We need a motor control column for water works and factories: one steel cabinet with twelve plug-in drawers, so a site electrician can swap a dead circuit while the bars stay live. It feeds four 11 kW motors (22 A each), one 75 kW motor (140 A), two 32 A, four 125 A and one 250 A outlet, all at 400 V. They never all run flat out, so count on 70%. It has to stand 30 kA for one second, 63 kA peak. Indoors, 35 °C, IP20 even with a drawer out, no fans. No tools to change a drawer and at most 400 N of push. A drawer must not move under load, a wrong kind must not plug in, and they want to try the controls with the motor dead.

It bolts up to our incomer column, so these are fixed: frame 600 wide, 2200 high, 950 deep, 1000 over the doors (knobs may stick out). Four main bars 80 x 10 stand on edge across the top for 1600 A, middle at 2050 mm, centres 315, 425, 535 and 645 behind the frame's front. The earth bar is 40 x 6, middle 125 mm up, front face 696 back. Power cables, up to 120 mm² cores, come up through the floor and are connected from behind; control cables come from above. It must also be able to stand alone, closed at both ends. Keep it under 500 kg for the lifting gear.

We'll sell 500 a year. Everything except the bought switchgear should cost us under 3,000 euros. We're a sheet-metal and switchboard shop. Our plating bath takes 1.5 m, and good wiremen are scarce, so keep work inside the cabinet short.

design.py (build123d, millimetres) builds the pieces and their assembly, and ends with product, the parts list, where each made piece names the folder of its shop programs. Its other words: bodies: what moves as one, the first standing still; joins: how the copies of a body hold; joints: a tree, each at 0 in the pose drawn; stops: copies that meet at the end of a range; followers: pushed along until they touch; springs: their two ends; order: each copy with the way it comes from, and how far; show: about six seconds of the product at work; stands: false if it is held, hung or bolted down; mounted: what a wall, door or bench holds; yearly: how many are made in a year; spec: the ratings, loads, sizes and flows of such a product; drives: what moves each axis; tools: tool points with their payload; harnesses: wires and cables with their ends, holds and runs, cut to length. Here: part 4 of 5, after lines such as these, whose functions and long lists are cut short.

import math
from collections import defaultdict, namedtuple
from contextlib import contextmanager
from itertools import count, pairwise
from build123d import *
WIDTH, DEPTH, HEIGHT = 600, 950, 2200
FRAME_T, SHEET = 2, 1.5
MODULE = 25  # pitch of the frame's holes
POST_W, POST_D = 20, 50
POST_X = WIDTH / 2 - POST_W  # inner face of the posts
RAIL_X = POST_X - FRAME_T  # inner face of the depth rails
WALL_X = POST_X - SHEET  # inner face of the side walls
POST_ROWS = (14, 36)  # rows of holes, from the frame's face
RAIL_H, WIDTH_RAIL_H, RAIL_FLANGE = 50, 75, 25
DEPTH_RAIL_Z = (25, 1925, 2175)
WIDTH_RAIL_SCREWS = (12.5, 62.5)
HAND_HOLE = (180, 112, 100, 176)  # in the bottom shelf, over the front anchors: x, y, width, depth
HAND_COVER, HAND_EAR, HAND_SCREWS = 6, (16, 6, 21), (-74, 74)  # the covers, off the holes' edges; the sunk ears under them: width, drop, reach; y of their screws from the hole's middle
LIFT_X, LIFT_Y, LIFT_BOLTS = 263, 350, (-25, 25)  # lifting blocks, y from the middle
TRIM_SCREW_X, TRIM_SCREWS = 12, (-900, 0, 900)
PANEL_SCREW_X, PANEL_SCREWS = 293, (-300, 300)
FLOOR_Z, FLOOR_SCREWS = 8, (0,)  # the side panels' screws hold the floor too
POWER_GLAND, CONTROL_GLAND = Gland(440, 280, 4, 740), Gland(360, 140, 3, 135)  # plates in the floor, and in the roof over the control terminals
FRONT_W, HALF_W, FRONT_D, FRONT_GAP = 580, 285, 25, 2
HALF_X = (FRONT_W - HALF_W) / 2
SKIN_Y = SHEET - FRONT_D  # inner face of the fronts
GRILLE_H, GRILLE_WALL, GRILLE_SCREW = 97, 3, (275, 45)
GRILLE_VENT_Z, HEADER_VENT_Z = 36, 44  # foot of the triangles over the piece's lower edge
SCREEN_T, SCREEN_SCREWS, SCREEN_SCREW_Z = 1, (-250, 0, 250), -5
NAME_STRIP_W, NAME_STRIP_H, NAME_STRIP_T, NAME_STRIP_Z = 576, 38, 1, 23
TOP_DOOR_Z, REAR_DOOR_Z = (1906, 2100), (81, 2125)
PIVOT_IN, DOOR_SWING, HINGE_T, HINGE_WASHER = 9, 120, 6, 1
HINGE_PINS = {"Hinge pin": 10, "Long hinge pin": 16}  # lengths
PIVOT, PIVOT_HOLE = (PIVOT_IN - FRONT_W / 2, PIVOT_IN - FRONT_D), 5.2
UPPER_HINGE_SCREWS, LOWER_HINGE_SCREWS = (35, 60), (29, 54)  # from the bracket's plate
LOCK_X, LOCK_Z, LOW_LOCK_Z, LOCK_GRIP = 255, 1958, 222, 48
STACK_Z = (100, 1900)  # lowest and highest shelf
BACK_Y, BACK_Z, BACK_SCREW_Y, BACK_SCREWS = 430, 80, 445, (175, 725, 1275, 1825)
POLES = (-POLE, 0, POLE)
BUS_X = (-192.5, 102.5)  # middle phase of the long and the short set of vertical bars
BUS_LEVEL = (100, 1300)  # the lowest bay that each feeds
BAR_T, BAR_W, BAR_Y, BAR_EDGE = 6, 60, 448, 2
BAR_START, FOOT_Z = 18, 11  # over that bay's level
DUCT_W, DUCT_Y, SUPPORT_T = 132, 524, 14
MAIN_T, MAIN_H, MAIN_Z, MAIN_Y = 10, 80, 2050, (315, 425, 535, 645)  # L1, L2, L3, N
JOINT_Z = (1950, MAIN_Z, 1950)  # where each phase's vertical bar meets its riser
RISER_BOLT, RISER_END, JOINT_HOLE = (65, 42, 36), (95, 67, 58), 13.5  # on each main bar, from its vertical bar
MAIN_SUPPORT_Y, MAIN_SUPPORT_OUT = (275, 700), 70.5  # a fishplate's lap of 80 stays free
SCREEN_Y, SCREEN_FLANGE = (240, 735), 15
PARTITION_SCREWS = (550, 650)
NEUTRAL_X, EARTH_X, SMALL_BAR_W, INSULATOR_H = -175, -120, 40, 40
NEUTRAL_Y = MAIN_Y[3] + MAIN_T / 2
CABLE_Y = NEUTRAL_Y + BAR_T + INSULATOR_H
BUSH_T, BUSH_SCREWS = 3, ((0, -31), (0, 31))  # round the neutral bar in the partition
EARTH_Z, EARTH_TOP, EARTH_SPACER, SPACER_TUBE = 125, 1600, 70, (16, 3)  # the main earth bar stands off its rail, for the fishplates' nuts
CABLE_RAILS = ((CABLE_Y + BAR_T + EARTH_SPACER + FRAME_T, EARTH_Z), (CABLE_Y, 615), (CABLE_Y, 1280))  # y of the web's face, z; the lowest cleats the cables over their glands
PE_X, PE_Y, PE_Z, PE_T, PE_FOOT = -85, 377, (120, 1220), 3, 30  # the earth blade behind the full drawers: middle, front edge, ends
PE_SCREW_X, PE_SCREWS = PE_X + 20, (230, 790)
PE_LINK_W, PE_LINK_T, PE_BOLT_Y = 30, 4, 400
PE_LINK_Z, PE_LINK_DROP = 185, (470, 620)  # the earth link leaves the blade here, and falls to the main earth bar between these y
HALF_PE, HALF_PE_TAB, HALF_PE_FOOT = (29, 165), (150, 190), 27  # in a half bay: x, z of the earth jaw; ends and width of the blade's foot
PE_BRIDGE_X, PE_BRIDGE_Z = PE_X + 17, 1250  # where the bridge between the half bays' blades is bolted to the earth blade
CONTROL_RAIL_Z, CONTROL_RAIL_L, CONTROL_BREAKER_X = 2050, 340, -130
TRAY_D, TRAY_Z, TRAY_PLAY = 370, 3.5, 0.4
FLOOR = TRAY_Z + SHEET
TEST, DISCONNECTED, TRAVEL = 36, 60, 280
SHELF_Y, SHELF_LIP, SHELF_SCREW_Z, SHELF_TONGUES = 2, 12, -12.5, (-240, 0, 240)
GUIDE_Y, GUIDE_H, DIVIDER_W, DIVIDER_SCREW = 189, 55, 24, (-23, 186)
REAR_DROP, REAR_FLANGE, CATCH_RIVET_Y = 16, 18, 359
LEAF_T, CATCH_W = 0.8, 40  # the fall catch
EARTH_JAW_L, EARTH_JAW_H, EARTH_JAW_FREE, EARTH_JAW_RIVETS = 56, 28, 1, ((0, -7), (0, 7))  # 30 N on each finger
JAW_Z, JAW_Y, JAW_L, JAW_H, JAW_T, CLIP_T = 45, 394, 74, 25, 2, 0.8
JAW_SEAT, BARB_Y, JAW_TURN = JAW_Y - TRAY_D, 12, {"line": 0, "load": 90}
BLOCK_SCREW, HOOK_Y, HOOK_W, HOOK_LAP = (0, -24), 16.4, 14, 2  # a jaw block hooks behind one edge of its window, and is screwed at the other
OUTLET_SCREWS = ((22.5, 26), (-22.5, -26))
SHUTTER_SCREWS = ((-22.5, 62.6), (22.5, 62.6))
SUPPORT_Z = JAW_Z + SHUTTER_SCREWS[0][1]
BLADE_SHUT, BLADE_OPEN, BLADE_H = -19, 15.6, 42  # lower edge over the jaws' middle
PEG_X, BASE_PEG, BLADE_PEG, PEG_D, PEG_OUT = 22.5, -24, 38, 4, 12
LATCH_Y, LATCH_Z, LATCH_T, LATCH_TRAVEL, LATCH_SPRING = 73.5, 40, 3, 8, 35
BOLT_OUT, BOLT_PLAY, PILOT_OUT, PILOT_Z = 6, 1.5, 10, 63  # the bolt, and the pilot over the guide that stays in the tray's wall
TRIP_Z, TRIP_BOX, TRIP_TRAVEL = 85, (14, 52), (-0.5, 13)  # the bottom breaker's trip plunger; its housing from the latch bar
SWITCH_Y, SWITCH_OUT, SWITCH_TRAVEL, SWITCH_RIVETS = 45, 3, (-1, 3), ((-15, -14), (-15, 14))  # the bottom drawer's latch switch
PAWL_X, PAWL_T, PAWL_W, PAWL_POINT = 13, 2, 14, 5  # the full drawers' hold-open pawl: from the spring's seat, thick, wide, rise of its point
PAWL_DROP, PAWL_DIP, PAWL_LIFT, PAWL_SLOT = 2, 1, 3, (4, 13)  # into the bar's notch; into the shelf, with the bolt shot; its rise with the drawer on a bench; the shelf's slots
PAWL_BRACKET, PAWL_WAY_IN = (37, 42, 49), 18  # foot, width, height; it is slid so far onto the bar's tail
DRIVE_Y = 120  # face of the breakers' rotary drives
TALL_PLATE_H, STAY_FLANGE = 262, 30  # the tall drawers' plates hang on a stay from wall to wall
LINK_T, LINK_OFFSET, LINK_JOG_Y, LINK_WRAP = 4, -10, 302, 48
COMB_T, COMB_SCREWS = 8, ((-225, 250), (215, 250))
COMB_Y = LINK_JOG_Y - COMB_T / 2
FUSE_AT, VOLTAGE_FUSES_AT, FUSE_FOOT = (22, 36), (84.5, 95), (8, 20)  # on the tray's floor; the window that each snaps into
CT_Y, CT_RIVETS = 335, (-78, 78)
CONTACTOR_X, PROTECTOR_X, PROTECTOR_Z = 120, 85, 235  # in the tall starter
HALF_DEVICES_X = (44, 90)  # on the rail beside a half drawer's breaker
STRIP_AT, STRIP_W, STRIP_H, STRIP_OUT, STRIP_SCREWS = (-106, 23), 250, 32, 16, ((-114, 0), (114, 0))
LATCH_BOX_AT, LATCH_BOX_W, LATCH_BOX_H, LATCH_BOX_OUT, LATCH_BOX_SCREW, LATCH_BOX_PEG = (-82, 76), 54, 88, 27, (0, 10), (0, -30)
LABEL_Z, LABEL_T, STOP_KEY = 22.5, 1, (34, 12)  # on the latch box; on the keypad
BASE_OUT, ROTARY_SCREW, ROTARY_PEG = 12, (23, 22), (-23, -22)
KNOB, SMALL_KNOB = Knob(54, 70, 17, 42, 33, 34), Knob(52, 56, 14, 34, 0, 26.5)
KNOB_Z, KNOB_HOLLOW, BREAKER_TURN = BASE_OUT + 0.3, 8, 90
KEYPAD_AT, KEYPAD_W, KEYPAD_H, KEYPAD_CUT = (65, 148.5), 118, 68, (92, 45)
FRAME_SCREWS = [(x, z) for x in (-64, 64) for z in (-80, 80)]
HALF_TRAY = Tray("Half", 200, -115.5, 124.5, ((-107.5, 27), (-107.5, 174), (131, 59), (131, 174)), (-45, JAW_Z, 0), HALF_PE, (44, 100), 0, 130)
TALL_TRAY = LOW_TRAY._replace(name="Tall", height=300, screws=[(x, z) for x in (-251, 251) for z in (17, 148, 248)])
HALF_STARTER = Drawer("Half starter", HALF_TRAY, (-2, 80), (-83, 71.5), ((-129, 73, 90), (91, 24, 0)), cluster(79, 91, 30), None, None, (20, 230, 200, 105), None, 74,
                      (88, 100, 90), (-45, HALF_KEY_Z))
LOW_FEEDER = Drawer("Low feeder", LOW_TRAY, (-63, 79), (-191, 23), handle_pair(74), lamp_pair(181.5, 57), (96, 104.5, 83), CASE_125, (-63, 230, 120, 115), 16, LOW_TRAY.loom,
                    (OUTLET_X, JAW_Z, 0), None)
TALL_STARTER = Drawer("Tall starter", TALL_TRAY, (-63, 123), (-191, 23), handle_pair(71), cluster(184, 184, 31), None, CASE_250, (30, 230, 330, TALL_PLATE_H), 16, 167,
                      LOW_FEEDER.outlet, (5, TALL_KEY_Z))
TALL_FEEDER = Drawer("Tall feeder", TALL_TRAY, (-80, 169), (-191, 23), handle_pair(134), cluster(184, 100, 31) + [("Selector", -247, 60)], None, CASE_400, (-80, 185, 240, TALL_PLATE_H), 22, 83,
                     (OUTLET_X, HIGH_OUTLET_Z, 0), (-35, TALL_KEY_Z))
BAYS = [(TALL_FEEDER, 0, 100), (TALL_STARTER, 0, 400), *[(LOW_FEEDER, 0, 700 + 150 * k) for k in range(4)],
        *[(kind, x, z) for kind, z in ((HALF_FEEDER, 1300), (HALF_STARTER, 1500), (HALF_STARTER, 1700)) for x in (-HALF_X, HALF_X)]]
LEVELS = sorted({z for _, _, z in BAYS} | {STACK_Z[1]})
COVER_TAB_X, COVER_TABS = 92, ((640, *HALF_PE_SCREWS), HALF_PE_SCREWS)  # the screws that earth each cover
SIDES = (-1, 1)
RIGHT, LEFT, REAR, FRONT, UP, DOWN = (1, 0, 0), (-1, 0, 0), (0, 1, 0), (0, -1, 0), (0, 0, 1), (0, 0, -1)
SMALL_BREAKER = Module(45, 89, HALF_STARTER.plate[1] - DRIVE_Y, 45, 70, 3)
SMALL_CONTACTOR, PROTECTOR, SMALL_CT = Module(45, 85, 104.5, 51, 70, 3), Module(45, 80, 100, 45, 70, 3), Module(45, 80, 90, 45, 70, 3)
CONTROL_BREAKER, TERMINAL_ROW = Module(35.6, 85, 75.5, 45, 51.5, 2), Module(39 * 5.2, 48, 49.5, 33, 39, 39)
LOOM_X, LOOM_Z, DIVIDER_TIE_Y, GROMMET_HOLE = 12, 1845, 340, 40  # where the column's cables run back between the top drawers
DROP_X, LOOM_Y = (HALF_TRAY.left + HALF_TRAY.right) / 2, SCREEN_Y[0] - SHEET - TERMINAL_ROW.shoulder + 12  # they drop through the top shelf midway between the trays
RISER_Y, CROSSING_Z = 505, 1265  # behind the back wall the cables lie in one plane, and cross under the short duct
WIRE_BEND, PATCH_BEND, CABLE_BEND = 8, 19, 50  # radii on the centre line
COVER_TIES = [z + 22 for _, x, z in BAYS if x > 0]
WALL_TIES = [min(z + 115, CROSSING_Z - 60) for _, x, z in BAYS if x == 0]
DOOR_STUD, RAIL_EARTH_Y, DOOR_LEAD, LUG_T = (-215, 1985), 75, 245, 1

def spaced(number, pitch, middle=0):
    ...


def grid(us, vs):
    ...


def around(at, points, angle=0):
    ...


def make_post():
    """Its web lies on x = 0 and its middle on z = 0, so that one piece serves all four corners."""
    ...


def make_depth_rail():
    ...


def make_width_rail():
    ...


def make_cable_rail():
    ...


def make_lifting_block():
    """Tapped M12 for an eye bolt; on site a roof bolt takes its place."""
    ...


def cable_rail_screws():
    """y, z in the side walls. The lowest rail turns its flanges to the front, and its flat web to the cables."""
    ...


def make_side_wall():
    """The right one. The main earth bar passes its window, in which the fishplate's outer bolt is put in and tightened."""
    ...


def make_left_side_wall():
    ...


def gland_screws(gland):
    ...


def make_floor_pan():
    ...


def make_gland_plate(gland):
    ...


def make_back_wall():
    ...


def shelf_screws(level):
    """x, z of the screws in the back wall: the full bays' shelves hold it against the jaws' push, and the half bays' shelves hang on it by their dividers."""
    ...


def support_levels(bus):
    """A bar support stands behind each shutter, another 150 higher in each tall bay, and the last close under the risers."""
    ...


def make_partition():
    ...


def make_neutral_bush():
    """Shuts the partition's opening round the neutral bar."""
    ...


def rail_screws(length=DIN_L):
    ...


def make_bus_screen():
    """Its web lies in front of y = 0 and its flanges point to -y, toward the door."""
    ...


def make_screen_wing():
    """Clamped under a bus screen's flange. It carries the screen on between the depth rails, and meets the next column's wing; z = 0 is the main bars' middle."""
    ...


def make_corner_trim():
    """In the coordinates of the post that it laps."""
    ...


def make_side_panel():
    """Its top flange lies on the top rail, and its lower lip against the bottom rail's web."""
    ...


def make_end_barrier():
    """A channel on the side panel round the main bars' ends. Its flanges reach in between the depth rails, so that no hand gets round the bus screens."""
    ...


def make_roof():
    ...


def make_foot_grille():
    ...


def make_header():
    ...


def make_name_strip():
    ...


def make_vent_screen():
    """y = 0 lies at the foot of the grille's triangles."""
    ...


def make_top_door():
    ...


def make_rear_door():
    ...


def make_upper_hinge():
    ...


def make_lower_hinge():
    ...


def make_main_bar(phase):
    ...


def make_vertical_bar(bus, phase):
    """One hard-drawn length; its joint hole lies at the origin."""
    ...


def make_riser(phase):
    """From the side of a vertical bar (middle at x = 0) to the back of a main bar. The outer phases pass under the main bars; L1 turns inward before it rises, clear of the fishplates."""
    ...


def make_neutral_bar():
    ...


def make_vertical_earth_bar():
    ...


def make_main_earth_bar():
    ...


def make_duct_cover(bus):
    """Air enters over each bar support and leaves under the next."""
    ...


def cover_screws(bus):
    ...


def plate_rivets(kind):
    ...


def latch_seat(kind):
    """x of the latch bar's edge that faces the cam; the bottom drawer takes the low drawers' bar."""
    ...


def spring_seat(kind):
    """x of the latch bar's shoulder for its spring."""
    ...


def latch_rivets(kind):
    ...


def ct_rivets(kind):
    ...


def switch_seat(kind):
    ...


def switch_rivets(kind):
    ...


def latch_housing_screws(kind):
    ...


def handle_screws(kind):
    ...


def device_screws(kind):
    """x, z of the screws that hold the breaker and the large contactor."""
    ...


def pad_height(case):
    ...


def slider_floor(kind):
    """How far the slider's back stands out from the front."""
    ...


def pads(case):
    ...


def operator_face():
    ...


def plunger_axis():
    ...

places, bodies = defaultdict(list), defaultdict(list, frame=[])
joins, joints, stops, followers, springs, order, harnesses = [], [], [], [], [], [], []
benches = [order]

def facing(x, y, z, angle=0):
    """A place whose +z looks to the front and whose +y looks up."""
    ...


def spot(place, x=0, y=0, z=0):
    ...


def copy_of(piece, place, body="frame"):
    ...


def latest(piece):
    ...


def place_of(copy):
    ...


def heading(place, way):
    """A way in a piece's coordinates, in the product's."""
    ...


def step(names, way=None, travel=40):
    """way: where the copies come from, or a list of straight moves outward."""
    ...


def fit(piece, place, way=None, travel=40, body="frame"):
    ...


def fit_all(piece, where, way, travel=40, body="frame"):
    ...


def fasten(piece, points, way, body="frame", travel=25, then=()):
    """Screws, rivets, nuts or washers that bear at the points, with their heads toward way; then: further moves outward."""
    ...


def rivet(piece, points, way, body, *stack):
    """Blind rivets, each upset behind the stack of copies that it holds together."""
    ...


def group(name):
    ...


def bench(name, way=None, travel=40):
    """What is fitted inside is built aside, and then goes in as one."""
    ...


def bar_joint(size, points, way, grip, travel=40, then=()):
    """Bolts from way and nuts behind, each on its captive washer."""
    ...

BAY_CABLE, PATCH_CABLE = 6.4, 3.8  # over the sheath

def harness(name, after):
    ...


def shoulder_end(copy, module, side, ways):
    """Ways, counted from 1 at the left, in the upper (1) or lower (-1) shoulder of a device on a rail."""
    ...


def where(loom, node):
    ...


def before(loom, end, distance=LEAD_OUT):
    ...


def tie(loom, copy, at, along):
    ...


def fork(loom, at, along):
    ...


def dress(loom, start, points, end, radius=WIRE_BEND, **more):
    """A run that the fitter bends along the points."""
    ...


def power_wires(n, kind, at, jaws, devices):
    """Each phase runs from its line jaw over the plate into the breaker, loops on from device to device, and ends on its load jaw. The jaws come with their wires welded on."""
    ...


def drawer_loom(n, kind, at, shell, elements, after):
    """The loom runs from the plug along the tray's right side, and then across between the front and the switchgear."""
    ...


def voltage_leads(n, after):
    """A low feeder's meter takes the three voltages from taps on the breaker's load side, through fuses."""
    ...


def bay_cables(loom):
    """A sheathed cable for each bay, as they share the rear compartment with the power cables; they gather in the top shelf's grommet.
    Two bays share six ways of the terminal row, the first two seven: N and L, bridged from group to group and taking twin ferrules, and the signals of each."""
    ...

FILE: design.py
def column_loom():
    """The bays' cables pass the top shelf and the back wall, go down the short duct cover and cross under it.
    From there they climb both duct covers to the half drawers, and go down the side wall to the full ones."""
    loom, cover = harness("Column control", "@top shelf"), DUCT_W / 2 + SHEET
    loom["holds"]["shelf"] = {"by": "Grommet-2", "at": (DROP_X, LOOM_Y, STACK_Z[1] + SHEET / 2), "along": DOWN}
    loom["holds"]["wall"] = {"by": "Grommet-1", "at": (LOOM_X, BACK_Y + SHEET / 2, LOOM_Z), "along": REAR}
    bay_cables(loom)

    def lead(start, points, end):
        return dress(loom, start, points, end, CABLE_BEND, dressed=False, **({} if end in loom["ends"] else {"cover": "ties"}))

    def radius(bays):
        return math.ceil(BAY_CABLE * math.sqrt(len(bays)) * (0.6 if len(bays) > 1 else 0.5))

    hold = lead("shelf", [(DROP_X, LOOM_Y, LOOM_Z)], tie(loom, latest("Divider"), (SHEET - DIVIDER_W / 2 + radius(BAYS), DIVIDER_TIE_Y, LOOM_Z), REAR))
    hold = lead(hold, [], "wall")
    trunk, turns = BUS_X[1] - cover - radius(BAYS), [(LOOM_X, RISER_Y, LOOM_Z)]
    for z in COVER_TIES[::-1]:
        hold, turns = lead(hold, turns, tie(loom, "Short duct cover-1", (trunk, RISER_Y, z), DOWN)), []
    foot = [(trunk, RISER_Y, CROSSING_Z)]
    right = lead(hold, foot, fork(loom, (BUS_X[1], RISER_Y, CROSSING_Z), RIGHT))
    lines = [(-HALF_X, hold, foot, "Long duct cover-1", BUS_X[0] + cover, 1, COVER_TIES),
             (HALF_X, right, [], "Short duct cover-1", BUS_X[1] + cover, 1, COVER_TIES), (0, right, [], "Side wall-1", WALL_X, -1, WALL_TIES)]
    for middle, hold, turns, carrier, face, way, levels in lines:
        bays = [n for n, (_, x, _) in enumerate(BAYS, 1) if x == middle][::way]
        turns = [*turns, (face + way * radius(bays), RISER_Y, CROSSING_Z)]
        for k, (n, z) in enumerate(zip(bays, levels[::way])):
            socket, tied = where(loom, f"bay {n}"), lead(hold, turns, tie(loom, carrier, (face + way * radius(bays[k:]), RISER_Y, z), UP))
            start = tied if way * (socket.Z - z) > CABLE_BEND else hold  # the cable of the highest full drawer leaves at the crossing
            lead(start, [(socket.X, RISER_Y, socket.Z)], f"bay {n}")
            hold, turns = tied, []


def control_feed():
    """The supply arrives on the row's first two ways, and passes the breaker to the bridged ways of N and L."""
    loom = harness("Control feed", "@control rail")
    for net, side, pole, way, reach in (("N0", -1, 2, 1, 20), ("L0", -1, 1, 2, 28), ("N", 1, 2, 3, 20), ("L", 1, 1, 4, 28)):
        a, b = f"breaker {net}", f"row {net}"
        loom["ends"].update({a: shoulder_end("Control breaker-1", CONTROL_BREAKER, side, [pole]), b: shoulder_end("Terminal row-1", TERMINAL_ROW, side, [way])})
        loom["wires"].append([net, f"{a}.{pole}", f"{b}.{way}", f"1.5 mm2 {'blue' if pole == 2 else 'red'}", 3])
        turn = before(loom, a, reach)
        dress(loom, a, [turn, (where(loom, b).X, LOOM_Y, turn.Z)], b)


def door_lead(name, face, stud, screw):
    """A flexible earth lead from the depth rail to the door's stud, in a loop past the hinge."""
    loom = harness(f"{name.capitalize()} earth", screw)
    loom["ends"]["rail"] = {"on": screw, "by": "ring M5", "at": spot(place_of(screw), z=-LUG_T), "out": UP, "row": heading(face, RIGHT)}
    loom["ends"]["door"] = {"on": stud, "by": "ring M6", "at": spot(place_of(stud), z=1), "out": UP, "row": heading(face, REAR)}
    loom["runs"].append(["rail", DOOR_LEAD, spot(face, -250, 60, DOOR_STUD[1] + 40), spot(face, -230, 15, DOOR_STUD[1] + 70), "door"])
    loom["wires"].append(["PE", "rail.1", "door.1", "4 mm2 green-yellow flex"])


# ---- Assembly of the column and its drawers

def side_frame(side):
    inward, outward, middle = (-side, 0, 0), (side, 0, 0), DEPTH / 2
    turn = Rot(0, 0, 90 - 90 * side)
    corners = [Pos(side * POST_X, y, HEIGHT / 2) * Rot(0, 90 - 90 * side, 0) * Rot(flip, 0, 0) for y, flip in ((0, 0), (DEPTH, 180))]
    heights = [z + dz for z in DEPTH_RAIL_Z for dz in spaced(2, MODULE)]
    fit("Post", corners[0])
    fit_all("Depth rail", [Pos(side * POST_X, middle, z) * turn for z in DEPTH_RAIL_Z], inward)
    fit("Post", corners[1], outward)
    fasten("Frame screw", [(side * RAIL_X, y, z) for y in (POST_ROWS[1], DEPTH - POST_ROWS[1]) for z in heights], inward)
    fit("Left side wall" if side < 0 else "Side wall", Pos(side * POST_X, middle, 0) * turn, inward)
    fasten("Frame screw", [(side * WALL_X, DEPTH - POST_ROWS[1], z + SHELF_SCREW_Z) for z in (LEVELS[0], LEVELS[4], LEVELS[-1])], inward)
    fit_all("Lifting block", [Pos(side * LIFT_X, middle + s * LIFT_Y, HEIGHT) for s in SIDES], inward)
    fasten("Bolt M8x16", [(side * POST_X, middle + s * LIFT_Y + y, DEPTH_RAIL_Z[2]) for s in SIDES for y in LIFT_BOLTS], outward)


def fit_gland_plate(piece, gland, z):
    fit(piece, Pos(0, gland.y, z), UP)
    fasten("Frame screw", [(x, gland.y + y, z + gland.t) for x, y in gland_screws(gland)], UP)


def frame():
    with bench("left frame"):
        side_frame(-1)
    fit_all("Width rail", [end * level for end in (Location(), Pos(0, DEPTH, 0) * Rot(0, 0, 180)) for level in (Location(), Pos(0, 0, HEIGHT) * Rot(0, 180, 0))], RIGHT)
    fit("Floor pan", Location(), RIGHT)
    with bench("back wall", RIGHT):
        wall = fit("Back wall", Location())
        keys = fit_all("Coding key", [Pos(x + kind.key[0], 0, z + kind.key[1]) for kind, x, z in BAYS if kind.key], FRONT)
        joins.extend([key, wall, "weld"] for key in keys)  # spot welds
    with bench("right frame", RIGHT, 80):
        side_frame(1)
    for side in SIDES:
        points = [(POST_X - FRAME_T, y, z) for y in (POST_ROWS[0], DEPTH - POST_ROWS[0]) for dz in WIDTH_RAIL_SCREWS for z in (dz, HEIGHT - dz)]
        points += [(RAIL_X - SHEET, DEPTH / 2 + y, RAIL_H / 2) for y in FLOOR_SCREWS] + [(WALL_X - SHEET, BACK_SCREW_Y, z) for z in BACK_SCREWS]
        fasten("Frame screw", [(side * x, y, z) for x, y, z in points], (-side, 0, 0))
    joins.append([fit("Grommet", facing(LOOM_X, BACK_Y + SHEET, LOOM_Z), REAR), "Back wall-1", "snap"])
    fit_gland_plate("Gland plate", POWER_GLAND, FLOOR_Z + SHEET)


def vertical_bus(bus):
    x, length, y, foot = BUS_X[bus], ("Long", "Short")[bus], BAR_Y + BAR_W / 2, BUS_LEVEL[bus] + FOOT_Z
    levels = support_levels(bus)
    with bench(f"{length.lower()} bars", REAR, 700):
        fit("Bar foot", Pos(x, 0, foot))
        for phase, pole in enumerate(POLES):
            fit(f"{length} {'middle' if phase == 1 else 'outer'} bar", Pos(x + pole, y, JOINT_Z[phase]), UP)
        for z in levels:
            fit("Bar support", Pos(x, 0, z), UP, HEIGHT - z)
        for phase in range(3):
            fit(f"Riser L{phase + 1}", Pos(x + POLES[phase], 0, 0), UP, 200)
            head, way = (1.5 * BAR_T, RIGHT) if phase == 2 else (-BAR_T / 2, LEFT)
            bar_joint("M12x30", [(x + POLES[phase] + head, y, JOINT_Z[phase])], way, 2 * BAR_T)
    bare = [foot] + [z for z in levels if round(z - SUPPORT_Z) not in LEVELS]
    fasten("Screw 4.2x13", [(x + dx, BACK_Y, z) for z in bare for dx, _ in SHUTTER_SCREWS], FRONT)


def bay(n, kind, x, z):
    """Shutter, outgoing block and control socket on the back wall."""
    tray, name = kind.tray, f"shutter {n}"
    at = facing(x + tray.inlet[0], BACK_Y, z + JAW_Z)
    low, high = spot(at, PEG_X, BASE_PEG + PEG_D / 2, PEG_OUT), spot(at, PEG_X, BLADE_OPEN + BLADE_PEG - PEG_D / 2, PEG_OUT)
    with bench(name, FRONT, 460):
        base = fit("Shutter base", at)
        blade = fit("Shutter blade", at * Pos(0, BLADE_OPEN, 0), UP, 70, name)
        spring = fit("Shutter spring", Pos(low), FRONT, 60)
    screws = fasten("Screw 4.2x19", [spot(at, *p, 4) for p in SHUTTER_SCREWS], FRONT)
    joints.append({"name": name, "type": "slide", "on": "frame", "moves": name, "at": spot(at), "axis": UP, "range": [BLADE_SHUT - BLADE_OPEN, 1]})
    stops.extend([{"joint": name, "at": BLADE_SHUT - BLADE_OPEN, "between": [blade, base]}, {"joint": name, "at": 1, "between": [blade, screws[0]]}])
    followers.append({"joint": name, "between": [blade, f"Jaw block-{n}"], "toward": -1})
    springs.append({"copy": spring, "from": ["frame", low], "to": [name, high]})
    at = facing(x + kind.outlet[0], BACK_Y, z + kind.outlet[1], kind.outlet[2])
    with bench(f"outlet {n}", FRONT, 580):
        outlet = fit("Outgoing block", at)
        joins.extend([outlet, stub, "overmould"] for stub in fit_all("Stub", [at * Pos(pole, 0, 0) for pole in POLES], REAR))
    fasten("Screw 4.2x9.5", [spot(at, *p, 3) for p in OUTLET_SCREWS], FRONT)
    joins.append([fit("Terminal boot", at, REAR, 120), outlet, "press"])
    joins.append([fit("Control socket", facing(x + tray.plug[0], BACK_Y, z + tray.plug[1]), FRONT), "Back wall-1", "snap"])

def shelf(z):
    row = [(kind.tray, x) for kind, x, level in BAYS if level == z]
    if row:
        with bench(f"shelf at {z}", FRONT, 460):
            plate = fit("Bottom shelf" if z == LEVELS[0] else "Shelf", Pos(0, 0, z))
            guides = [Pos(x + edge + side * TRAY_PLAY, GUIDE_Y, z + SHEET) * Rot(0, 0, 90 - 90 * side) for tray, x in row for side, edge in zip(SIDES, (tray.left, tray.right))]
            joins.extend([guide, plate, "weld"] for guide in fit_all("Guide", guides, UP))  # spot welds
            if len(row) == 2:
                joins.append([fit("Divider", Pos(0, 0, z + SHEET), UP), plate, "weld"])  # spot welds
    else:
        with bench("top shelf", FRONT, 460):
            plate = fit("Top shelf", Pos(0, 0, z))
            joins.append([fit("Grommet", Pos(DROP_X, LOOM_Y, z), UP), plate, "snap"])
    for side in SIDES:
        fasten("Frame screw", [(side * (WALL_X - SHEET), POST_ROWS[1], z + SHELF_SCREW_Z)], (-side, 0, 0))
    if row:
        fasten("Frame screw", [(u, BACK_Y + SHEET, v) for u, v in shelf_screws(z)], REAR)
    if z == LEVELS[0]:
        x, y, *_ = HAND_HOLE
        seat = z + SHEET - HAND_EAR[1]
        fit_all("Hand cover", [Pos(u, y, seat) for u in (-x, x)], UP)
        fasten("Screw 4.2x9.5", [(u, y + v, seat + SHEET) for u, v in grid((-x, x), HAND_SCREWS)], UP)


def earth_blades():
    """The full bays' blade, and on it the half bays' two with their bridge. The duct covers' screws hold the upper feet."""
    fit("Earth blade", Location(), FRONT, 460)
    fasten("Frame screw", [(PE_SCREW_X, BACK_Y + SHEET, z) for z in PE_SCREWS], REAR)
    with bench("half earth blades", FRONT, 460):
        fit("Earth bridge", Location())
        for side in SIDES:
            fit("Half earth blade", Pos(side * HALF_X, 0, 0), (side, 0, 0))
            bar_joint("M8x20", [(HALF_PE[0] + side * (HALF_X + PE_T / 2), PE_BOLT_Y, PE_BRIDGE_Z)], (side, 0, 0), PE_T + PE_LINK_T)
    bar_joint("M8x30", [(PE_BRIDGE_X, BACK_Y - PE_T - PE_LINK_T, PE_BRIDGE_Z)], FRONT, PE_LINK_T + PE_T + SHEET)


def earth_bars():
    """The earth blade's link, the cable rails with the vertical earth bar and the neutral bar's insulators, and the main earth bar through the side walls."""
    (low_y, _), *upper = CABLE_RAILS
    over_the_bar = [(0, 0, 70), (-50, 0, 0), (0, 400, 0)]
    fit("Earth link", Location(), REAR, 600)
    bar_joint("M8x20", [(PE_X + PE_T / 2, PE_BOLT_Y, PE_LINK_Z)], RIGHT, PE_T + PE_LINK_T)
    with bench("cable rails", REAR, 320):
        fit("Vertical earth bar", Pos(EARTH_X, CABLE_Y - BAR_T, 0))
        fit_all("Cable rail", [Pos(0, y, z) for y, z in upper], REAR)
        bar_joint("M8x20", [(EARTH_X, y - BAR_T, z) for y, z in upper], FRONT, BAR_T + FRAME_T)
        fit_all("Insulator", [facing(NEUTRAL_X, y, z) for y, z in upper], FRONT)
        fasten("Bolt M8x12", [(NEUTRAL_X, y + FRAME_T, z) for y, z in upper], REAR)
    fit("Main earth bar", Pos(0, CABLE_Y, EARTH_Z) * Rot(0, 90, 0), RIGHT, WIDTH + 20)
    bar_joint("M8x30", [(EARTH_X, CABLE_Y - BAR_T - PE_LINK_T, EARTH_Z)], FRONT, PE_LINK_T + 2 * BAR_T, then=over_the_bar)
    studs = [side * NEUTRAL_X for side in SIDES]
    fasten("Joint bolt M8x90", [(x, CABLE_Y, EARTH_Z) for x in studs], FRONT, travel=95, then=over_the_bar)
    fit_all("Earth spacer", [facing(x, low_y - FRAME_T, EARTH_Z) for x in studs], REAR, 320)
    fit("Cable rail", Pos(0, low_y, EARTH_Z) * Rot(180, 0, 0), REAR, 320)
    fasten("Joint nut M8", [(x, low_y, EARTH_Z) for x in studs], REAR)


def main_bus():
    for bus, x in enumerate(BUS_X):
        fit(("Long duct cover", "Short duct cover")[bus], Pos(x, 0, 0), REAR, 550)
        fasten("Screw 4.2x13", [(x + dx, DUCT_Y + SHEET, z) for dx, z in cover_screws(bus)], REAR)
        fasten("Frame screw", [(x + COVER_TAB_X, BACK_Y + 2 * SHEET, z) for z in COVER_TABS[bus]], REAR)
    with bench("partition", [(0, 120, 0), (0, 0, 60), (0, 480, 0)]):
        bush = Pos(NEUTRAL_X, NEUTRAL_Y + BAR_T / 2, STACK_Z[1] + SHEET)
        fit("Partition", Location())
        fit("Neutral bush", bush, UP)
        fasten("Screw 4.2x9.5", [spot(bush, *p, BUSH_T) for p in BUSH_SCREWS], UP)
    for side in SIDES:
        fasten("Frame screw", [(side * (RAIL_X - SHEET), y, DEPTH_RAIL_Z[1]) for y in PARTITION_SCREWS], (-side, 0, 0), then=[(0, 0, 320)])
        fit("Main support", Pos(side * RAIL_X, 0, MAIN_Z) * Rot(0, 90 - 90 * side, 0), UP, 320)
        fasten("Frame screw", [(side * (RAIL_X - 4), y, z) for y, z in grid(MAIN_SUPPORT_Y, DEPTH_RAIL_Z[1:])], (-side, 0, 0), travel=85, then=[(0, 0, 320)])
    step([copy_of(f"Main bar {name}", Pos(0, y, MAIN_Z)) for name, y in zip(("L1", "L2", "L3", "N"), MAIN_Y)], RIGHT, WIDTH + 20)
    earth_bars()
    for side in SIDES:
        screws = [(side * (WALL_X - FRAME_T), y, z) for y, z in cable_rail_screws()]
        fasten("Frame screw", screws[:2], (-side, 0, 0), then=[(0, -35, 0), (0, 0, 90), (-side * 40, 0, 0), (0, 400, 0)])
        fasten("Frame screw", screws[2:], (-side, 0, 0))
    fit("Neutral bar", Pos(NEUTRAL_X, NEUTRAL_Y, 0), UP, 1700)
    fasten("Bolt M8x16", [(NEUTRAL_X, NEUTRAL_Y, z) for _, z in CABLE_RAILS[1:]], FRONT, then=[(-45, 0, 0), (0, 0, -60), (0, 380, 0)])
    taps = [(x + pole + bolt, y) for x in BUS_X for pole, bolt, y in zip(POLES, RISER_BOLT, MAIN_Y)] + [(NEUTRAL_X, MAIN_Y[3])]
    bar_joint("M12x35", [(x, y - MAIN_T / 2, MAIN_Z) for x, y in taps], FRONT, MAIN_T + BAR_T)


def covers():
    for y, side in zip(SCREEN_Y, SIDES):
        at = Pos(0, y, 0) * Rot(0, 0, 90 + 90 * side)
        for flip in (0, 180):
            wing = at * Pos(0, 0, MAIN_Z) * Rot(0, flip, 0)
            fit("Screen wing", wing, heading(wing, LEFT))
        fit("Bus screen", at, UP, 320)
        for end in SIDES:
            fasten("Frame screw", [(end * (RAIL_X - 2 * SHEET), y + side * SCREEN_FLANGE, z) for z in DEPTH_RAIL_Z[1:]], (-end, 0, 0))
    at = facing(0, SCREEN_Y[0] - SHEET, CONTROL_RAIL_Z)
    with bench("control rail", FRONT, 280):
        rail = fit("Control rail", at)
        joins.append([fit("Control breaker", at * Pos(CONTROL_BREAKER_X, 0, 0), FRONT), rail, "snap"])
        joins.append([fit("Terminal row", at * Pos(DROP_X, 0, 0), FRONT), rail, "snap"])
    fasten("Screw 4.2x9.5", [spot(at, x, 0, 1) for x in rail_screws(CONTROL_RAIL_L)], FRONT)
    for side in SIDES:
        corners = places["Post"][side + 1:side + 3]
        fit_all("Corner trim", corners, (side, 0, 0))
        for corner, way in zip(corners, (REAR, FRONT)):
            fasten("Frame screw", [spot(corner, TRIM_SCREW_X, POST_D + SHEET, z) for z in TRIM_SCREWS], way)
        with bench(f"{'left' if side < 0 else 'right'} end cover", (side, 0, 0), 70):
            turn = Rot(0, 0, 90 - 90 * side)
            panel = fit("Side panel", Pos(0, DEPTH / 2, 0) * turn)
            joins.append([fit("End barrier", Pos(0, sum(SCREEN_Y) / 2, 0) * turn, (-side, 0, 0)), panel, "weld"])  # spot welds
        fasten("Frame screw", [(side * PANEL_SCREW_X, DEPTH / 2 + y, HEIGHT + SHEET) for y in PANEL_SCREWS], UP)
        for y in PANEL_SCREWS:
            fasten("Frame screw", [(side * (RAIL_X - SHEET), DEPTH / 2 + y, RAIL_H / 2)], (-side, 0, 0), then=[(0, 0, 62), (-side * 40, 0, 0), (0, y, 0)])


def roof():
    fit("Roof", Pos(0, DEPTH / 2, HEIGHT), UP)
    fasten("Bolt M12x30", [(x, DEPTH / 2 + y, HEIGHT + FRAME_T) for x, y in grid((-LIFT_X, LIFT_X), (-LIFT_Y, LIFT_Y))], UP, travel=40)
    fit_gland_plate("Control gland plate", CONTROL_GLAND, HEIGHT + FRAME_T)


def hang_door(piece, pin, side, low, high, locks):
    """side: -1 on the front of the frame, 1 on its back."""
    name, out, inward = piece.lower(), (0, side, 0), (0, -side, 0)
    face = Pos(0, DEPTH / 2 * (1 + side), 0) * Rot(0, 0, 90 + 90 * side)
    pivot = face * Pos(*PIVOT, 0)
    upper, lower = high - SHEET - HINGE_WASHER, low + SHEET + HINGE_WASHER
    brackets = step([copy_of("Upper hinge", pivot * Pos(0, 0, upper)), copy_of("Lower hinge", pivot * Pos(0, 0, lower))], out)
    heights = [upper - z for z in UPPER_HINGE_SCREWS] + [lower + z for z in LOWER_HINGE_SCREWS]
    fasten("Frame screw", [spot(face, HINGE_T - POST_X, POST_ROWS[0], z) for z in heights], (-side, 0, 0))
    fit("Hinge washer", pivot * Pos(0, 0, upper), UP, 10)
    with bench(name, out, 80):
        leaf = fit(piece, face, body=name)
        stud = fasten("Earth stud", [spot(face, DOOR_STUD[0], SKIN_Y, DOOR_STUD[1])], inward, name)[0]
        joins.append([leaf, stud, "weld"])  # capacitor discharge, masked from the paint
        fit("Nut M6", place_of(stud) * Pos(0, 0, 1 + LUG_T), inward, body=name)
        barrels = fit_all("Lock body", [face * facing(LOCK_X, -FRONT_D, z) for z in locks.values()], out, body=name)
        fit_all("Lock nut", [face * facing(LOCK_X, SKIN_Y + 5, z) for z in locks.values()], inward, body=name)
    for bracket, z, way in zip(brackets, (upper - HINGE_T, lower + HINGE_T - HINGE_PINS[pin]), (UP, DOWN)):
        joins.append([fit(pin, pivot * Pos(0, 0, z), way, 15), bracket, "press"])
    for barrel, (lock, z) in zip(barrels, locks.items()):
        at = face * facing(LOCK_X, -FRONT_D, z)
        cam = fit("Lock cam", at, [(0, -side * 70, 0), (side * 100, 0, 0), (0, 0, HEIGHT + 60 - z)], body=lock)
        benches[-1][-1]["turn"] = {"at": spot(at), "axis": out, "angle": 90}
        joints.append({"name": lock, "type": "hinge", "on": name, "moves": lock, "at": spot(at), "axis": out, "range": [0, 90], "holds_by": [cam, barrel]})
        stops.extend({"joint": lock, "at": end, "between": [cam, barrel]} for end in (0, 90))
    door_lead(name, face, stud, fasten("Frame screw", [spot(face, LUG_T - RAIL_X, RAIL_EARTH_Y, DEPTH_RAIL_Z[1])], (-side, 0, 0))[0])
    joints.insert(0, {"name": name, "type": "hinge", "on": "frame", "moves": name, "at": spot(pivot, z=low), "axis": DOWN, "range": [0, DOOR_SWING], "after": dict.fromkeys(locks, 90), "holds_by": "hand"})
    stops.extend([{"joint": name, "at": 0, "between": [leaf, "Post-3" if side < 0 else "Post-2"]}, {"joint": name, "at": DOOR_SWING, "between": [leaf, brackets[0]]}])


def grilles():
    screen_y, header_z = GRILLE_WALL - FRONT_D, HEIGHT - GRILLE_H
    with bench("foot grille", FRONT):
        fit("Foot grille", facing(0, 0, 0))
        fit("Vent screen", facing(0, screen_y, GRILLE_VENT_Z), REAR)
        fasten("Screw 4.2x9.5", [(x, -FRONT_D, GRILLE_VENT_Z + SCREEN_SCREW_Z) for x in SCREEN_SCREWS], FRONT)
    with bench("header", FRONT):
        header = fit("Header", facing(0, 0, header_z))
        joins.append([fit("Vent screen", facing(0, screen_y, header_z + HEADER_VENT_Z), REAR), header, "glue"])  # acrylic tape
        joins.append([fit("Name strip", facing(0, -FRONT_D, header_z + NAME_STRIP_Z), FRONT), header, "glue"])  # acrylic tape
    fasten("Screw 4.2x32", [(s * GRILLE_SCREW[0], -FRONT_D, z) for s in SIDES for z in (GRILLE_SCREW[1], HEIGHT - GRILLE_SCREW[1])], FRONT, travel=40)


def port_place(at, port):
    return at * Pos(port[0], TRAY_D, port[1]) * Rot(-90, 0, 0) * Rot(0, 0, port[2])


def jaw_place(port, pole, side):
    return port * Pos(pole, 0, JAW_SEAT) * Rot(0, 0, JAW_TURN[side])


def fit_latch(n, kind, at, body):
    """The latch bar with its spring and bracket. The bottom breaker's trip plunger is pressed in while the bar goes in."""
    half, seat, shift = kind.tray is HALF_TRAY, spring_seat(kind), PILOT_OUT + 2
    way_out = [(0, 0, kind.tray.height)] if half else [(0, -30, 0), (20, 0, 0), (0, -130, 0)]
    with bench(f"sprung bolt {n}", [(shift, 0, 0), *way_out]):
        fit("Half latch bar" if half else "Tall latch bar" if kind is TALL_STARTER else "Low latch bar", at, body=f"latch {n}")
        fit("Latch spring", at * Pos(seat, LATCH_Y, LATCH_Z) * Rot(0, 90, 0), RIGHT, 50, body)
    if kind is TALL_FEEDER:
        benches[-1][-1]["aside"] = {latest("Trip plunger"): (shift, 0, 0)}
    place = at * Pos(seat + LATCH_SPRING, LATCH_Y, FLOOR)
    if half:
        joins.append([fit("Latch bracket", place, [(10, 0, 0), (0, 0, kind.tray.height)], body=body), bodies[body][0], "weld"])  # plug welds
    else:
        rivet_to_tray(hold_open(n, place, body), latch_rivets(kind), at, body)


def hold_open(n, place, body):
    """A full drawer's pawl, which its weight keeps on the latch bar or on the shelf. Gives its bracket."""
    name, at, bar = f"pawl {n}", place * Pos(PAWL_X, 0, -FLOOR), bodies[f"latch {n}"][0]
    with bench(f"pawl unit {n}", [(PAWL_WAY_IN, 0, 0), (0, 0, 6), (0, -130, 0)]):
        bracket = fit("Pawl bracket", place, body=body)
        pawl = fit("Latch pawl", at, UP, 70, name)
    joints.append({"name": name, "type": "slide", "on": body, "moves": name, "at": spot(at, z=LATCH_Z), "axis": UP, "range": [-PAWL_DROP, PAWL_LIFT], "after": {f"latch {n}": LATCH_TRAVEL}})
    stops.append({"joint": name, "at": -PAWL_DROP, "between": [pawl, bar]})
    followers.append({"joint": name, "between": [pawl, bar, f"Shelf-{n - 1}" if n > 1 else "Bottom shelf-1"], "toward": -1})
    return bracket


def drawer_shell(n, kind, at, body):
    """The tray with all that is welded into it, then its earth contact, fall catch, jaw blocks and control plug."""
    tray = kind.tray
    shell = fit(f"{tray.name} tray", at, body=body)
    wall = fit(f"{kind.name if kind.key else tray.name} rear wall", at, REAR, body=body)
    joins.append([wall, shell, "weld"])  # spot welds
    top = at * Pos(tray.leaf, CATCH_RIVET_Y, tray.height - REAR_DROP)
    if tray is TALL_TRAY:
        joins.append([fit(f"{kind.name} stay", at, UP, 70, body), shell, "weld"])  # spot welds
    if tray is HALF_TRAY:
        joins.append([fit("Half device plate", at, UP, tray.height, body), shell, "weld"])  # spot welds
        joins.append([fit("Device rail", at * facing(kind.plate[0], kind.plate[1], kind.axis[1]), FRONT, body=body), latest("Half device plate"), "weld"])  # spot welds
        fit_latch(n, kind, at, body)
    rivet("Catch rivet", [spot(top, z=LEAF_T)], UP, body, wall, fit("Fall catch", top, UP, body=body))
    seat = port_place(at, (*tray.earth, 0))
    rivet("Rivet", [spot(seat, *p, -SHEET) for p in EARTH_JAW_RIVETS], FRONT, body, wall, fit("Earth jaw", seat, REAR, body=body))
    ports = [port_place(at, port) for port in (tray.inlet, kind.outlet)]
    blocks = [fit(piece, port, [heading(port, (0, -HOOK_LAP, 0)), (0, 40, 0)], body=body) for piece, port in zip(("Jaw block", "Load jaw block"), ports)]
    fasten("Screw 4.2x9.5", [spot(port, *BLOCK_SCREW, 3) for port in ports], REAR, body)
    joins.append([fit("Control plug", port_place(at, (*tray.plug, 0)), REAR, body=body), wall, "snap"])
    return list(zip(ports, blocks))


def rivet_to_tray(copy, points, at, body):
    rivet("Rivet", [spot(at, *p, TRAY_Z) for p in points], DOWN, body, bodies[body][0], copy)


def rail_gear(n, kind, at, body, ports):
    """A half drawer's jaws, its devices on a rail, and the wires between them."""
    jaws = []
    for side, (port, housing) in zip(JAW_TURN, ports):
        for pole in POLES:
            jaws.append(fit("Jaw", jaw_place(port, pole, side), FRONT, 120, body))
            joins.append([jaws[-1], housing, "snap"])
    z, rail = kind.axis[1], latest("Device rail")
    seat = at * facing(0, kind.plate[1], z)
    drive = step([copy_of("Small breaker", seat * Pos(kind.axis[0], 0, 0), body), copy_of("Small breaker hub", at * facing(kind.axis[0], DRIVE_Y, z), f"breaker {n}")], FRONT)
    others = [("Small contactor", SMALL_CONTACTOR), ("Motor protector", PROTECTOR)] if kind is HALF_STARTER else [("Small transformer", SMALL_CT)]
    devices = [(drive[0], SMALL_BREAKER)] + [(fit(piece, seat * Pos(x, 0, 0), FRONT, body=body), module) for (piece, module), x in zip(others, HALF_DEVICES_X)]
    joins.extend([device, rail, "snap"] for device, _ in devices)
    power_wires(n, kind, at, jaws, devices)
    return drive


def linked_gear(n, kind, at, body, ports):
    """A full drawer's moulded-case devices with their links and jaws, built on their plate."""
    case, (x, z), y, drive = kind.case, kind.axis, kind.plate[1], None
    seat, pad_y = at * facing(x, y, z), y - pad_height(case)
    if ct_rivets(kind):
        transformer = fit("Current transformer", at * Pos(kind.outlet[0], CT_Y, FLOOR), UP, kind.tray.height, body)
        rivet_to_tray(transformer, ct_rivets(kind), at, body)
    with bench(f"gear {n}", [(0, -155, 0), *[(10, 0, 0), (0, -135, 0)] * (kind.tray is TALL_TRAY), (0, 0, kind.tray.height + 10)]):
        plate = fit(f"{kind.name} plate", at, body=body)
        unit = [copy_of(f"{kind.name} breaker", seat, body), copy_of(f"{kind.name} pads", seat, body)]
        if kind is TALL_FEEDER:
            unit += [copy_of("Operator flags", seat, body), copy_of("Operator button", seat * Pos(-9, -30, operator_face()), body), copy_of("Trip plunger", seat, "trip plunger")]
        else:
            unit.append(copy_of(f"{kind.name} hub", at * facing(x, DRIVE_Y, z), f"breaker {n}"))
            drive = unit[::2]
        step(unit, FRONT)
        middles = [x]
        if kind is TALL_STARTER:
            middles.append(CONTACTOR_X)
            step([copy_of(piece, at * facing(CONTACTOR_X, y, z), body) for piece in ("Large contactor", "Large contactor pads")], FRONT)
            fit_all("Bridge link", [at * facing((x + CONTACTOR_X) / 2, pad_y, level) for level in spaced(3, case.pole, z)], FRONT, 120, body)
            top = at * facing(kind.plate[0], y, PROTECTOR_Z)
            rail = fit("Device rail", top, FRONT, body=body)
            joins.append([fit("Motor protector", at * facing(PROTECTOR_X, y, PROTECTOR_Z), FRONT, body=body), rail, "snap"])
            fasten("Screw 4.2x9.5", [spot(top, dx, 0, 1) for dx in rail_screws()], FRONT, body)
        long_screw, pad_screw = {6: ("M5x75", "M6x12"), 8: ("M5x90", "M8x16"), 10: ("M5x120", "M10x16")}[case.screw]
        fasten(f"Cap screw {long_screw}", [spot(at, u, y - case.depth, v) for u, v in device_screws(kind)], FRONT, body, 130)
        for side, name, (port, housing) in zip(SIDES, ("line", "load"), ports):
            for phase in (0, 1, 2)[::side]:
                with bench(f"{name} link {n}.{phase + 1}", (side, 0, 0), 200):
                    link = fit(f"{kind.name} {name} link L{phase + 1}", at, body=body)
                    place = jaw_place(port, POLES[phase], name)
                    jaw = fit("Link jaw", place, REAR, body=body)
                    joins.append([fit("Jaw spring", place, heading(place, FRONT), 30, body), jaw, "clamp"])
                    joins.extend([[jaw, link, "weld"], [jaw, housing, "snap"]])  # ultrasonic: nothing melts, and the jaw keeps its temper
        fasten(f"Terminal screw {pad_screw}", [spot(at, u, pad_y - LINK_T, v) for middle in middles for u, v in around((middle, z), pads(case))], FRONT, body, 90)
    rivet_to_tray(plate, plate_rivets(kind), at, body)
    if kind.tray is TALL_TRAY:
        rivet("Rivet", [spot(at, *p, FLOOR + TALL_PLATE_H + SHEET) for p in plate_rivets(kind)], UP, body, latest(f"{kind.name} stay"), plate)
        fit("Link comb", at, UP, kind.tray.height, body)
        fasten("Screw 4.2x13", [spot(at, u, COMB_Y - SHEET, v) for u, v in COMB_SCREWS], FRONT, body)
    fit_latch(n, kind, at, body)
    return drive


def element_of(kind, piece, x):
    """What stands behind a 22 mm head. A starter's stop breaks; the bottom drawer's stop and local-remote selector change over."""
    if piece.endswith("lamp"):
        return "Lamp body"
    if kind is TALL_FEEDER and piece != "Start button" and x > 0:
        return "Changeover body"
    return "Break contact body" if piece == "Stop button" else "Contact body"


def drawer_front(n, kind, at, body):
    """The front with all that it carries; gives the front, its latch housing and the elements of its pilot devices."""
    half, turning = kind.tray is HALF_TRAY, f"breaker {n}"

    def on_face(x, z, angle=0, out=0):
        return at * facing(x, -FRONT_D - out, z, angle)

    def behind(points):
        return [spot(at, x, SKIN_Y, z) for x, z in points]

    front = fit(f"{kind.name} front", at, body=body)
    fit_all("Short handle" if half else "Long handle", [on_face(*handle) for handle in kind.handles], FRONT, body=body)
    fasten("Screw 4.2x19", behind(handle_screws(kind)), REAR, body)
    housing = fit("Latch box", on_face(*LATCH_BOX_AT), FRONT, 50, body) if half else fit("Mechanism strip", on_face(*STRIP_AT), FRONT, 50, body)
    fasten("Screw 4.2x13", behind(latch_housing_screws(kind)), REAR, body)
    if half:
        joins.append([fit("Label plate", on_face(*LATCH_BOX_AT) * Pos(0, LABEL_Z, LATCH_BOX_OUT - LABEL_T), FRONT, body=body), housing, "glue"])  # self-adhesive
    if kind is TALL_FEEDER:
        fit("Breaker frame", on_face(*kind.axis), FRONT, 50, body)
        fasten("Black screw", [spot(on_face(*kind.axis), *p, 2) for p in FRAME_SCREWS], FRONT, body)
    else:
        fit("Small rotary base" if half else "Rotary base", on_face(*kind.axis), FRONT, 50, body)
        fasten("Screw 4.2x9.5", behind(around(kind.axis, [ROTARY_SCREW])), REAR, body)
        grip = fit("Small rotary knob" if half else "Rotary knob", on_face(*kind.axis), FRONT, 50, turning)
        joins.append([fit("Push-on washer", on_face(*kind.axis, 0, -SHEET - 0.6), REAR, body=turning), grip, "clamp"])
        if not half:
            joins.append([fit("Grip cap", on_face(*kind.axis, KNOB.angle, KNOB.top), FRONT, body=turning), grip, "press"])
    if kind.meter:
        size, place = kind.meter[0], on_face(*kind.meter[1:])
        unit = step([copy_of(f"Meter {size} case", place, body), copy_of(f"Meter {size} display", place, body)], FRONT, 110)
        joins.append([fit(f"Meter {size} clamp", place, REAR, 70, body), unit[0], "clamp"])
    if kind is HALF_STARTER:
        place = on_face(*KEYPAD_AT)
        unit = step([copy_of("Keypad", place, body), copy_of("Keypad display", place, body), copy_of("Keypad stop key", place * Pos(*STOP_KEY, 17), body)], FRONT, 80)
        joins.append([fit("Keypad clamp", place, REAR, body=body), unit[0], "clamp"])
    step([copy_of(piece, on_face(x, z), body) for piece, x, z in kind.pilots], FRONT, 60)
    elements = step([copy_of(element_of(kind, piece, x), on_face(x, z), body) for piece, x, z in kind.pilots], REAR, 70)
    return front, housing, elements


def latch_switch(kind, at, body):
    """The latch arm holds it shut while the bolt is home; when it opens, the undervoltage release trips the breaker."""
    name, place = "latch switch", at * Pos(*switch_seat(kind), FLOOR)
    switch, plunger = step([copy_of("Latch switch", place, body), copy_of("Switch plunger", place, name)], UP)
    rivet_to_tray(switch, switch_rivets(kind), at, body)
    joints.append({"name": name, "type": "slide", "on": body, "moves": name, "at": spot(place, 0, *plunger_axis()), "axis": RIGHT, "range": SWITCH_TRAVEL})
    stops.extend({"joint": name, "at": end, "between": [plunger, switch]} for end in SWITCH_TRAVEL)
    followers.append({"joint": name, "between": [plunger, latest("Low latch bar")], "toward": 1})


def trip_interlock(at, body):
    """The latch bar drives the plunger in, and has tripped the breaker before its bolt leaves the guide."""
    name, plunger = "trip plunger", latest("Trip plunger")
    joints.append({"name": name, "type": "slide", "on": body, "moves": name, "at": spot(at, latch_seat(TALL_FEEDER), LATCH_Y, TRIP_Z), "axis": RIGHT, "range": TRIP_TRAVEL})
    stops.extend({"joint": name, "at": end, "between": [plunger, latest("Tall feeder breaker")]} for end in TRIP_TRAVEL)
    followers.append({"joint": name, "between": [plunger, latest("Low latch bar")], "toward": -1})


def drawer(n, kind, x, z):
    tray, at, body, latch, turning = kind.tray, Pos(x, 0, z), f"drawer {n}", f"latch {n}", f"breaker {n}"
    half, seat = tray is HALF_TRAY, spring_seat(kind)
    above = "Top shelf-1" if z == LEVELS[-2] else f"Shelf-{LEVELS.index(z) + 1}"
    with group(body):
        drive = (rail_gear if half else linked_gear)(n, kind, at, body, drawer_shell(n, kind, at, body))
        shell, bar, spring = bodies[body][0], bodies[latch][0], latest("Latch spring")
        for piece, place in [("Control fuse", FUSE_AT)] + [("Voltage fuses", VOLTAGE_FUSES_AT)] * (kind is LOW_FEEDER):
            joins.append([fit(piece, at * Pos(*place, FLOOR), UP, tray.height, body), shell, "snap"])
        if drive:
            with bench(f"shaft {n}", FRONT, 170):
                shaft = fit("Breaker shaft", at * facing(kind.axis[0], -FRONT_D, kind.axis[1]), body=turning)
                joins.append([fit("Interlock cam", at * facing(kind.axis[0], LATCH_Y, kind.axis[1]), REAR, 70, turning), shaft, "weld"])  # two fillets
        else:
            latch_switch(kind, at, body)
            trip_interlock(at, body)
        with bench(f"front {n}", FRONT, 90):
            front, housing, elements = drawer_front(n, kind, at, body)
        fasten("Earthing screw", [spot(at, u, -FRONT_D, v) for u, v in tray.screws], FRONT, body)
        button = at * facing(kind.slider[0], -FRONT_D - slider_floor(kind), kind.slider[1])
        joins.append([fit("Red slider" if half else "Strip slider", button, FRONT, body=latch), bar, "press"])
        drawer_loom(n, kind, at, shell, elements, bodies[latch][-1])
        if kind is LOW_FEEDER:
            voltage_leads(n, bodies[latch][-1])
    joints.insert(0, {"name": body, "type": "slide", "on": "frame", "moves": body, "at": spot(at, z=TRAY_Z), "axis": FRONT, "range": [0, TRAVEL], "after": {latch: LATCH_TRAVEL}, "holds_by": [bar, f"Guide-{2 * n - 1}"]})
    joints.append({"name": latch, "type": "slide", "on": body, "moves": latch, "at": spot(at, seat, LATCH_Y, LATCH_Z), "axis": RIGHT, "range": [0, LATCH_TRAVEL]})
    stops.extend([{"joint": body, "at": 0, "between": [front, "Post-1" if x < 0 else "Post-3"]}, {"joint": body, "at": TRAVEL, "between": [f"Fall catch-{n}", above]},
                  {"joint": latch, "at": 0, "between": [bar, shell]}, {"joint": latch, "at": LATCH_TRAVEL, "between": [bar, housing]}])
    springs.append({"copy": spring, "from": [body, spot(at, seat + LATCH_SPRING, LATCH_Y, LATCH_Z)], "to": [latch, spot(at, seat, LATCH_Y, LATCH_Z)]})
    if drive:
        joints.append({"name": turning, "type": "hinge", "on": body, "moves": turning, "at": spot(at, kind.axis[0], DRIVE_Y, kind.axis[1]), "axis": REAR, "range": [0, BREAKER_TURN], "holds_by": drive})
        stops.extend({"joint": turning, "at": end, "between": drive[::-1]} for end in (0, BREAKER_TURN))


def lay_out():
    frame()
    for bus in (0, 1):
        vertical_bus(bus)
    for n, place in enumerate(BAYS, 1):
        bay(n, *place)
    earth_blades()
    main_bus()
    covers()
    for z in LEVELS:
        shelf(z)
    control_feed()
    column_loom()
    hang_door("Rear door", "Long hinge pin", 1, *REAR_DOOR_Z, {"lower rear lock": LOW_LOCK_Z, "upper rear lock": LOCK_Z})
    hang_door("Top door", "Hinge pin", -1, *TOP_DOOR_Z, {"top lock": LOCK_Z})
    roof()
    grilles()
    for n, place in enumerate(BAYS, 1):
        drawer(n, *place)
    step([f"@drawer {n}" for n, _ in enumerate(BAYS, 1)], FRONT, 520)  # each with its latch held open


def copies(piece, shape):
    return [place * shape for place in places[piece]]


lay_out()

if __name__ == "__main__":
    assembly = Compound(children=[
        *copies("Post", make_post()),  # Post
        *copies("Depth rail", make_depth_rail()),  # Depth rail
        *copies("Width rail", make_width_rail()),  # Width rail
        *copies("Cable rail", make_cable_rail()),  # Cable rail
        *copies("Lifting block", make_lifting_block()),  # Lifting block
        *copies("Side wall", make_side_wall()),  # Side wall
        *copies("Left side wall", make_left_side_wall()),  # Left side wall
        *copies("Floor pan", make_floor_pan()),  # Floor pan
        *copies("Gland plate", make_gland_plate(POWER_GLAND)),  # Gland plate
        *copies("Control gland plate", make_gland_plate(CONTROL_GLAND)),  # Control gland plate
        *copies("Back wall", make_back_wall()),  # Back wall
        *copies("Partition", make_partition()),  # Partition
        *copies("Neutral bush", make_neutral_bush()),  # Neutral bush
        *copies("Bus screen", make_bus_screen()),  # Bus screen
        *copies("Screen wing", make_screen_wing()),  # Screen wing
        *copies("Corner trim", make_corner_trim()),  # Corner trim
        *copies("Side panel", make_side_panel()),  # Side panel
        *copies("End barrier", make_end_barrier()),  # End barrier
        *copies("Roof", make_roof()),  # Roof
        *copies("Foot grille", make_foot_grille()),  # Foot grille
        *copies("Header", make_header()),  # Header
        *copies("Name strip", make_name_strip()),  # Name strip
        *copies("Vent screen", make_vent_screen()),  # Vent screen
        *copies("Top door", make_top_door()),  # Top door
        *copies("Rear door", make_rear_door()),  # Rear door
        *copies("Upper hinge", make_upper_hinge()),  # Upper hinge
        *copies("Lower hinge", make_lower_hinge()),  # Lower hinge
        *copies("Main bar L1", make_main_bar(0)),  # Main bar L1
        *copies("Main bar L2", make_main_bar(1)),  # Main bar L2
        *copies("Main bar L3", make_main_bar(2)),  # Main bar L3
        *copies("Main bar N", make_main_bar(3)),  # Main bar N
        *copies("Long outer bar", make_vertical_bar(0, 0)),  # Long outer bar
        *copies("Long middle bar", make_vertical_bar(0, 1)),  # Long middle bar
        *copies("Long duct cover", make_duct_cover(0)),  # Long duct cover

        *copies("Short outer bar", make_vertical_bar(1, 0)),  # Short outer bar
        *copies("Short middle bar", make_vertical_bar(1, 1)),  # Short middle bar
        *copies("Short duct cover", make_duct_cover(1)),  # Short duct cover
        *copies("Riser L1", make_riser(0)),  # Riser L1
        *copies("Riser L2", make_riser(1)),  # Riser L2
        *copies("Riser L3", make_riser(2)),  # Riser L3
        *copies("Neutral bar", make_neutral_bar()),  # Neutral bar
        *copies("Vertical earth bar", make_vertical_earth_bar()),  # Vertical earth bar
        *copies("Main earth bar", make_main_earth_bar()),  # Main earth bar
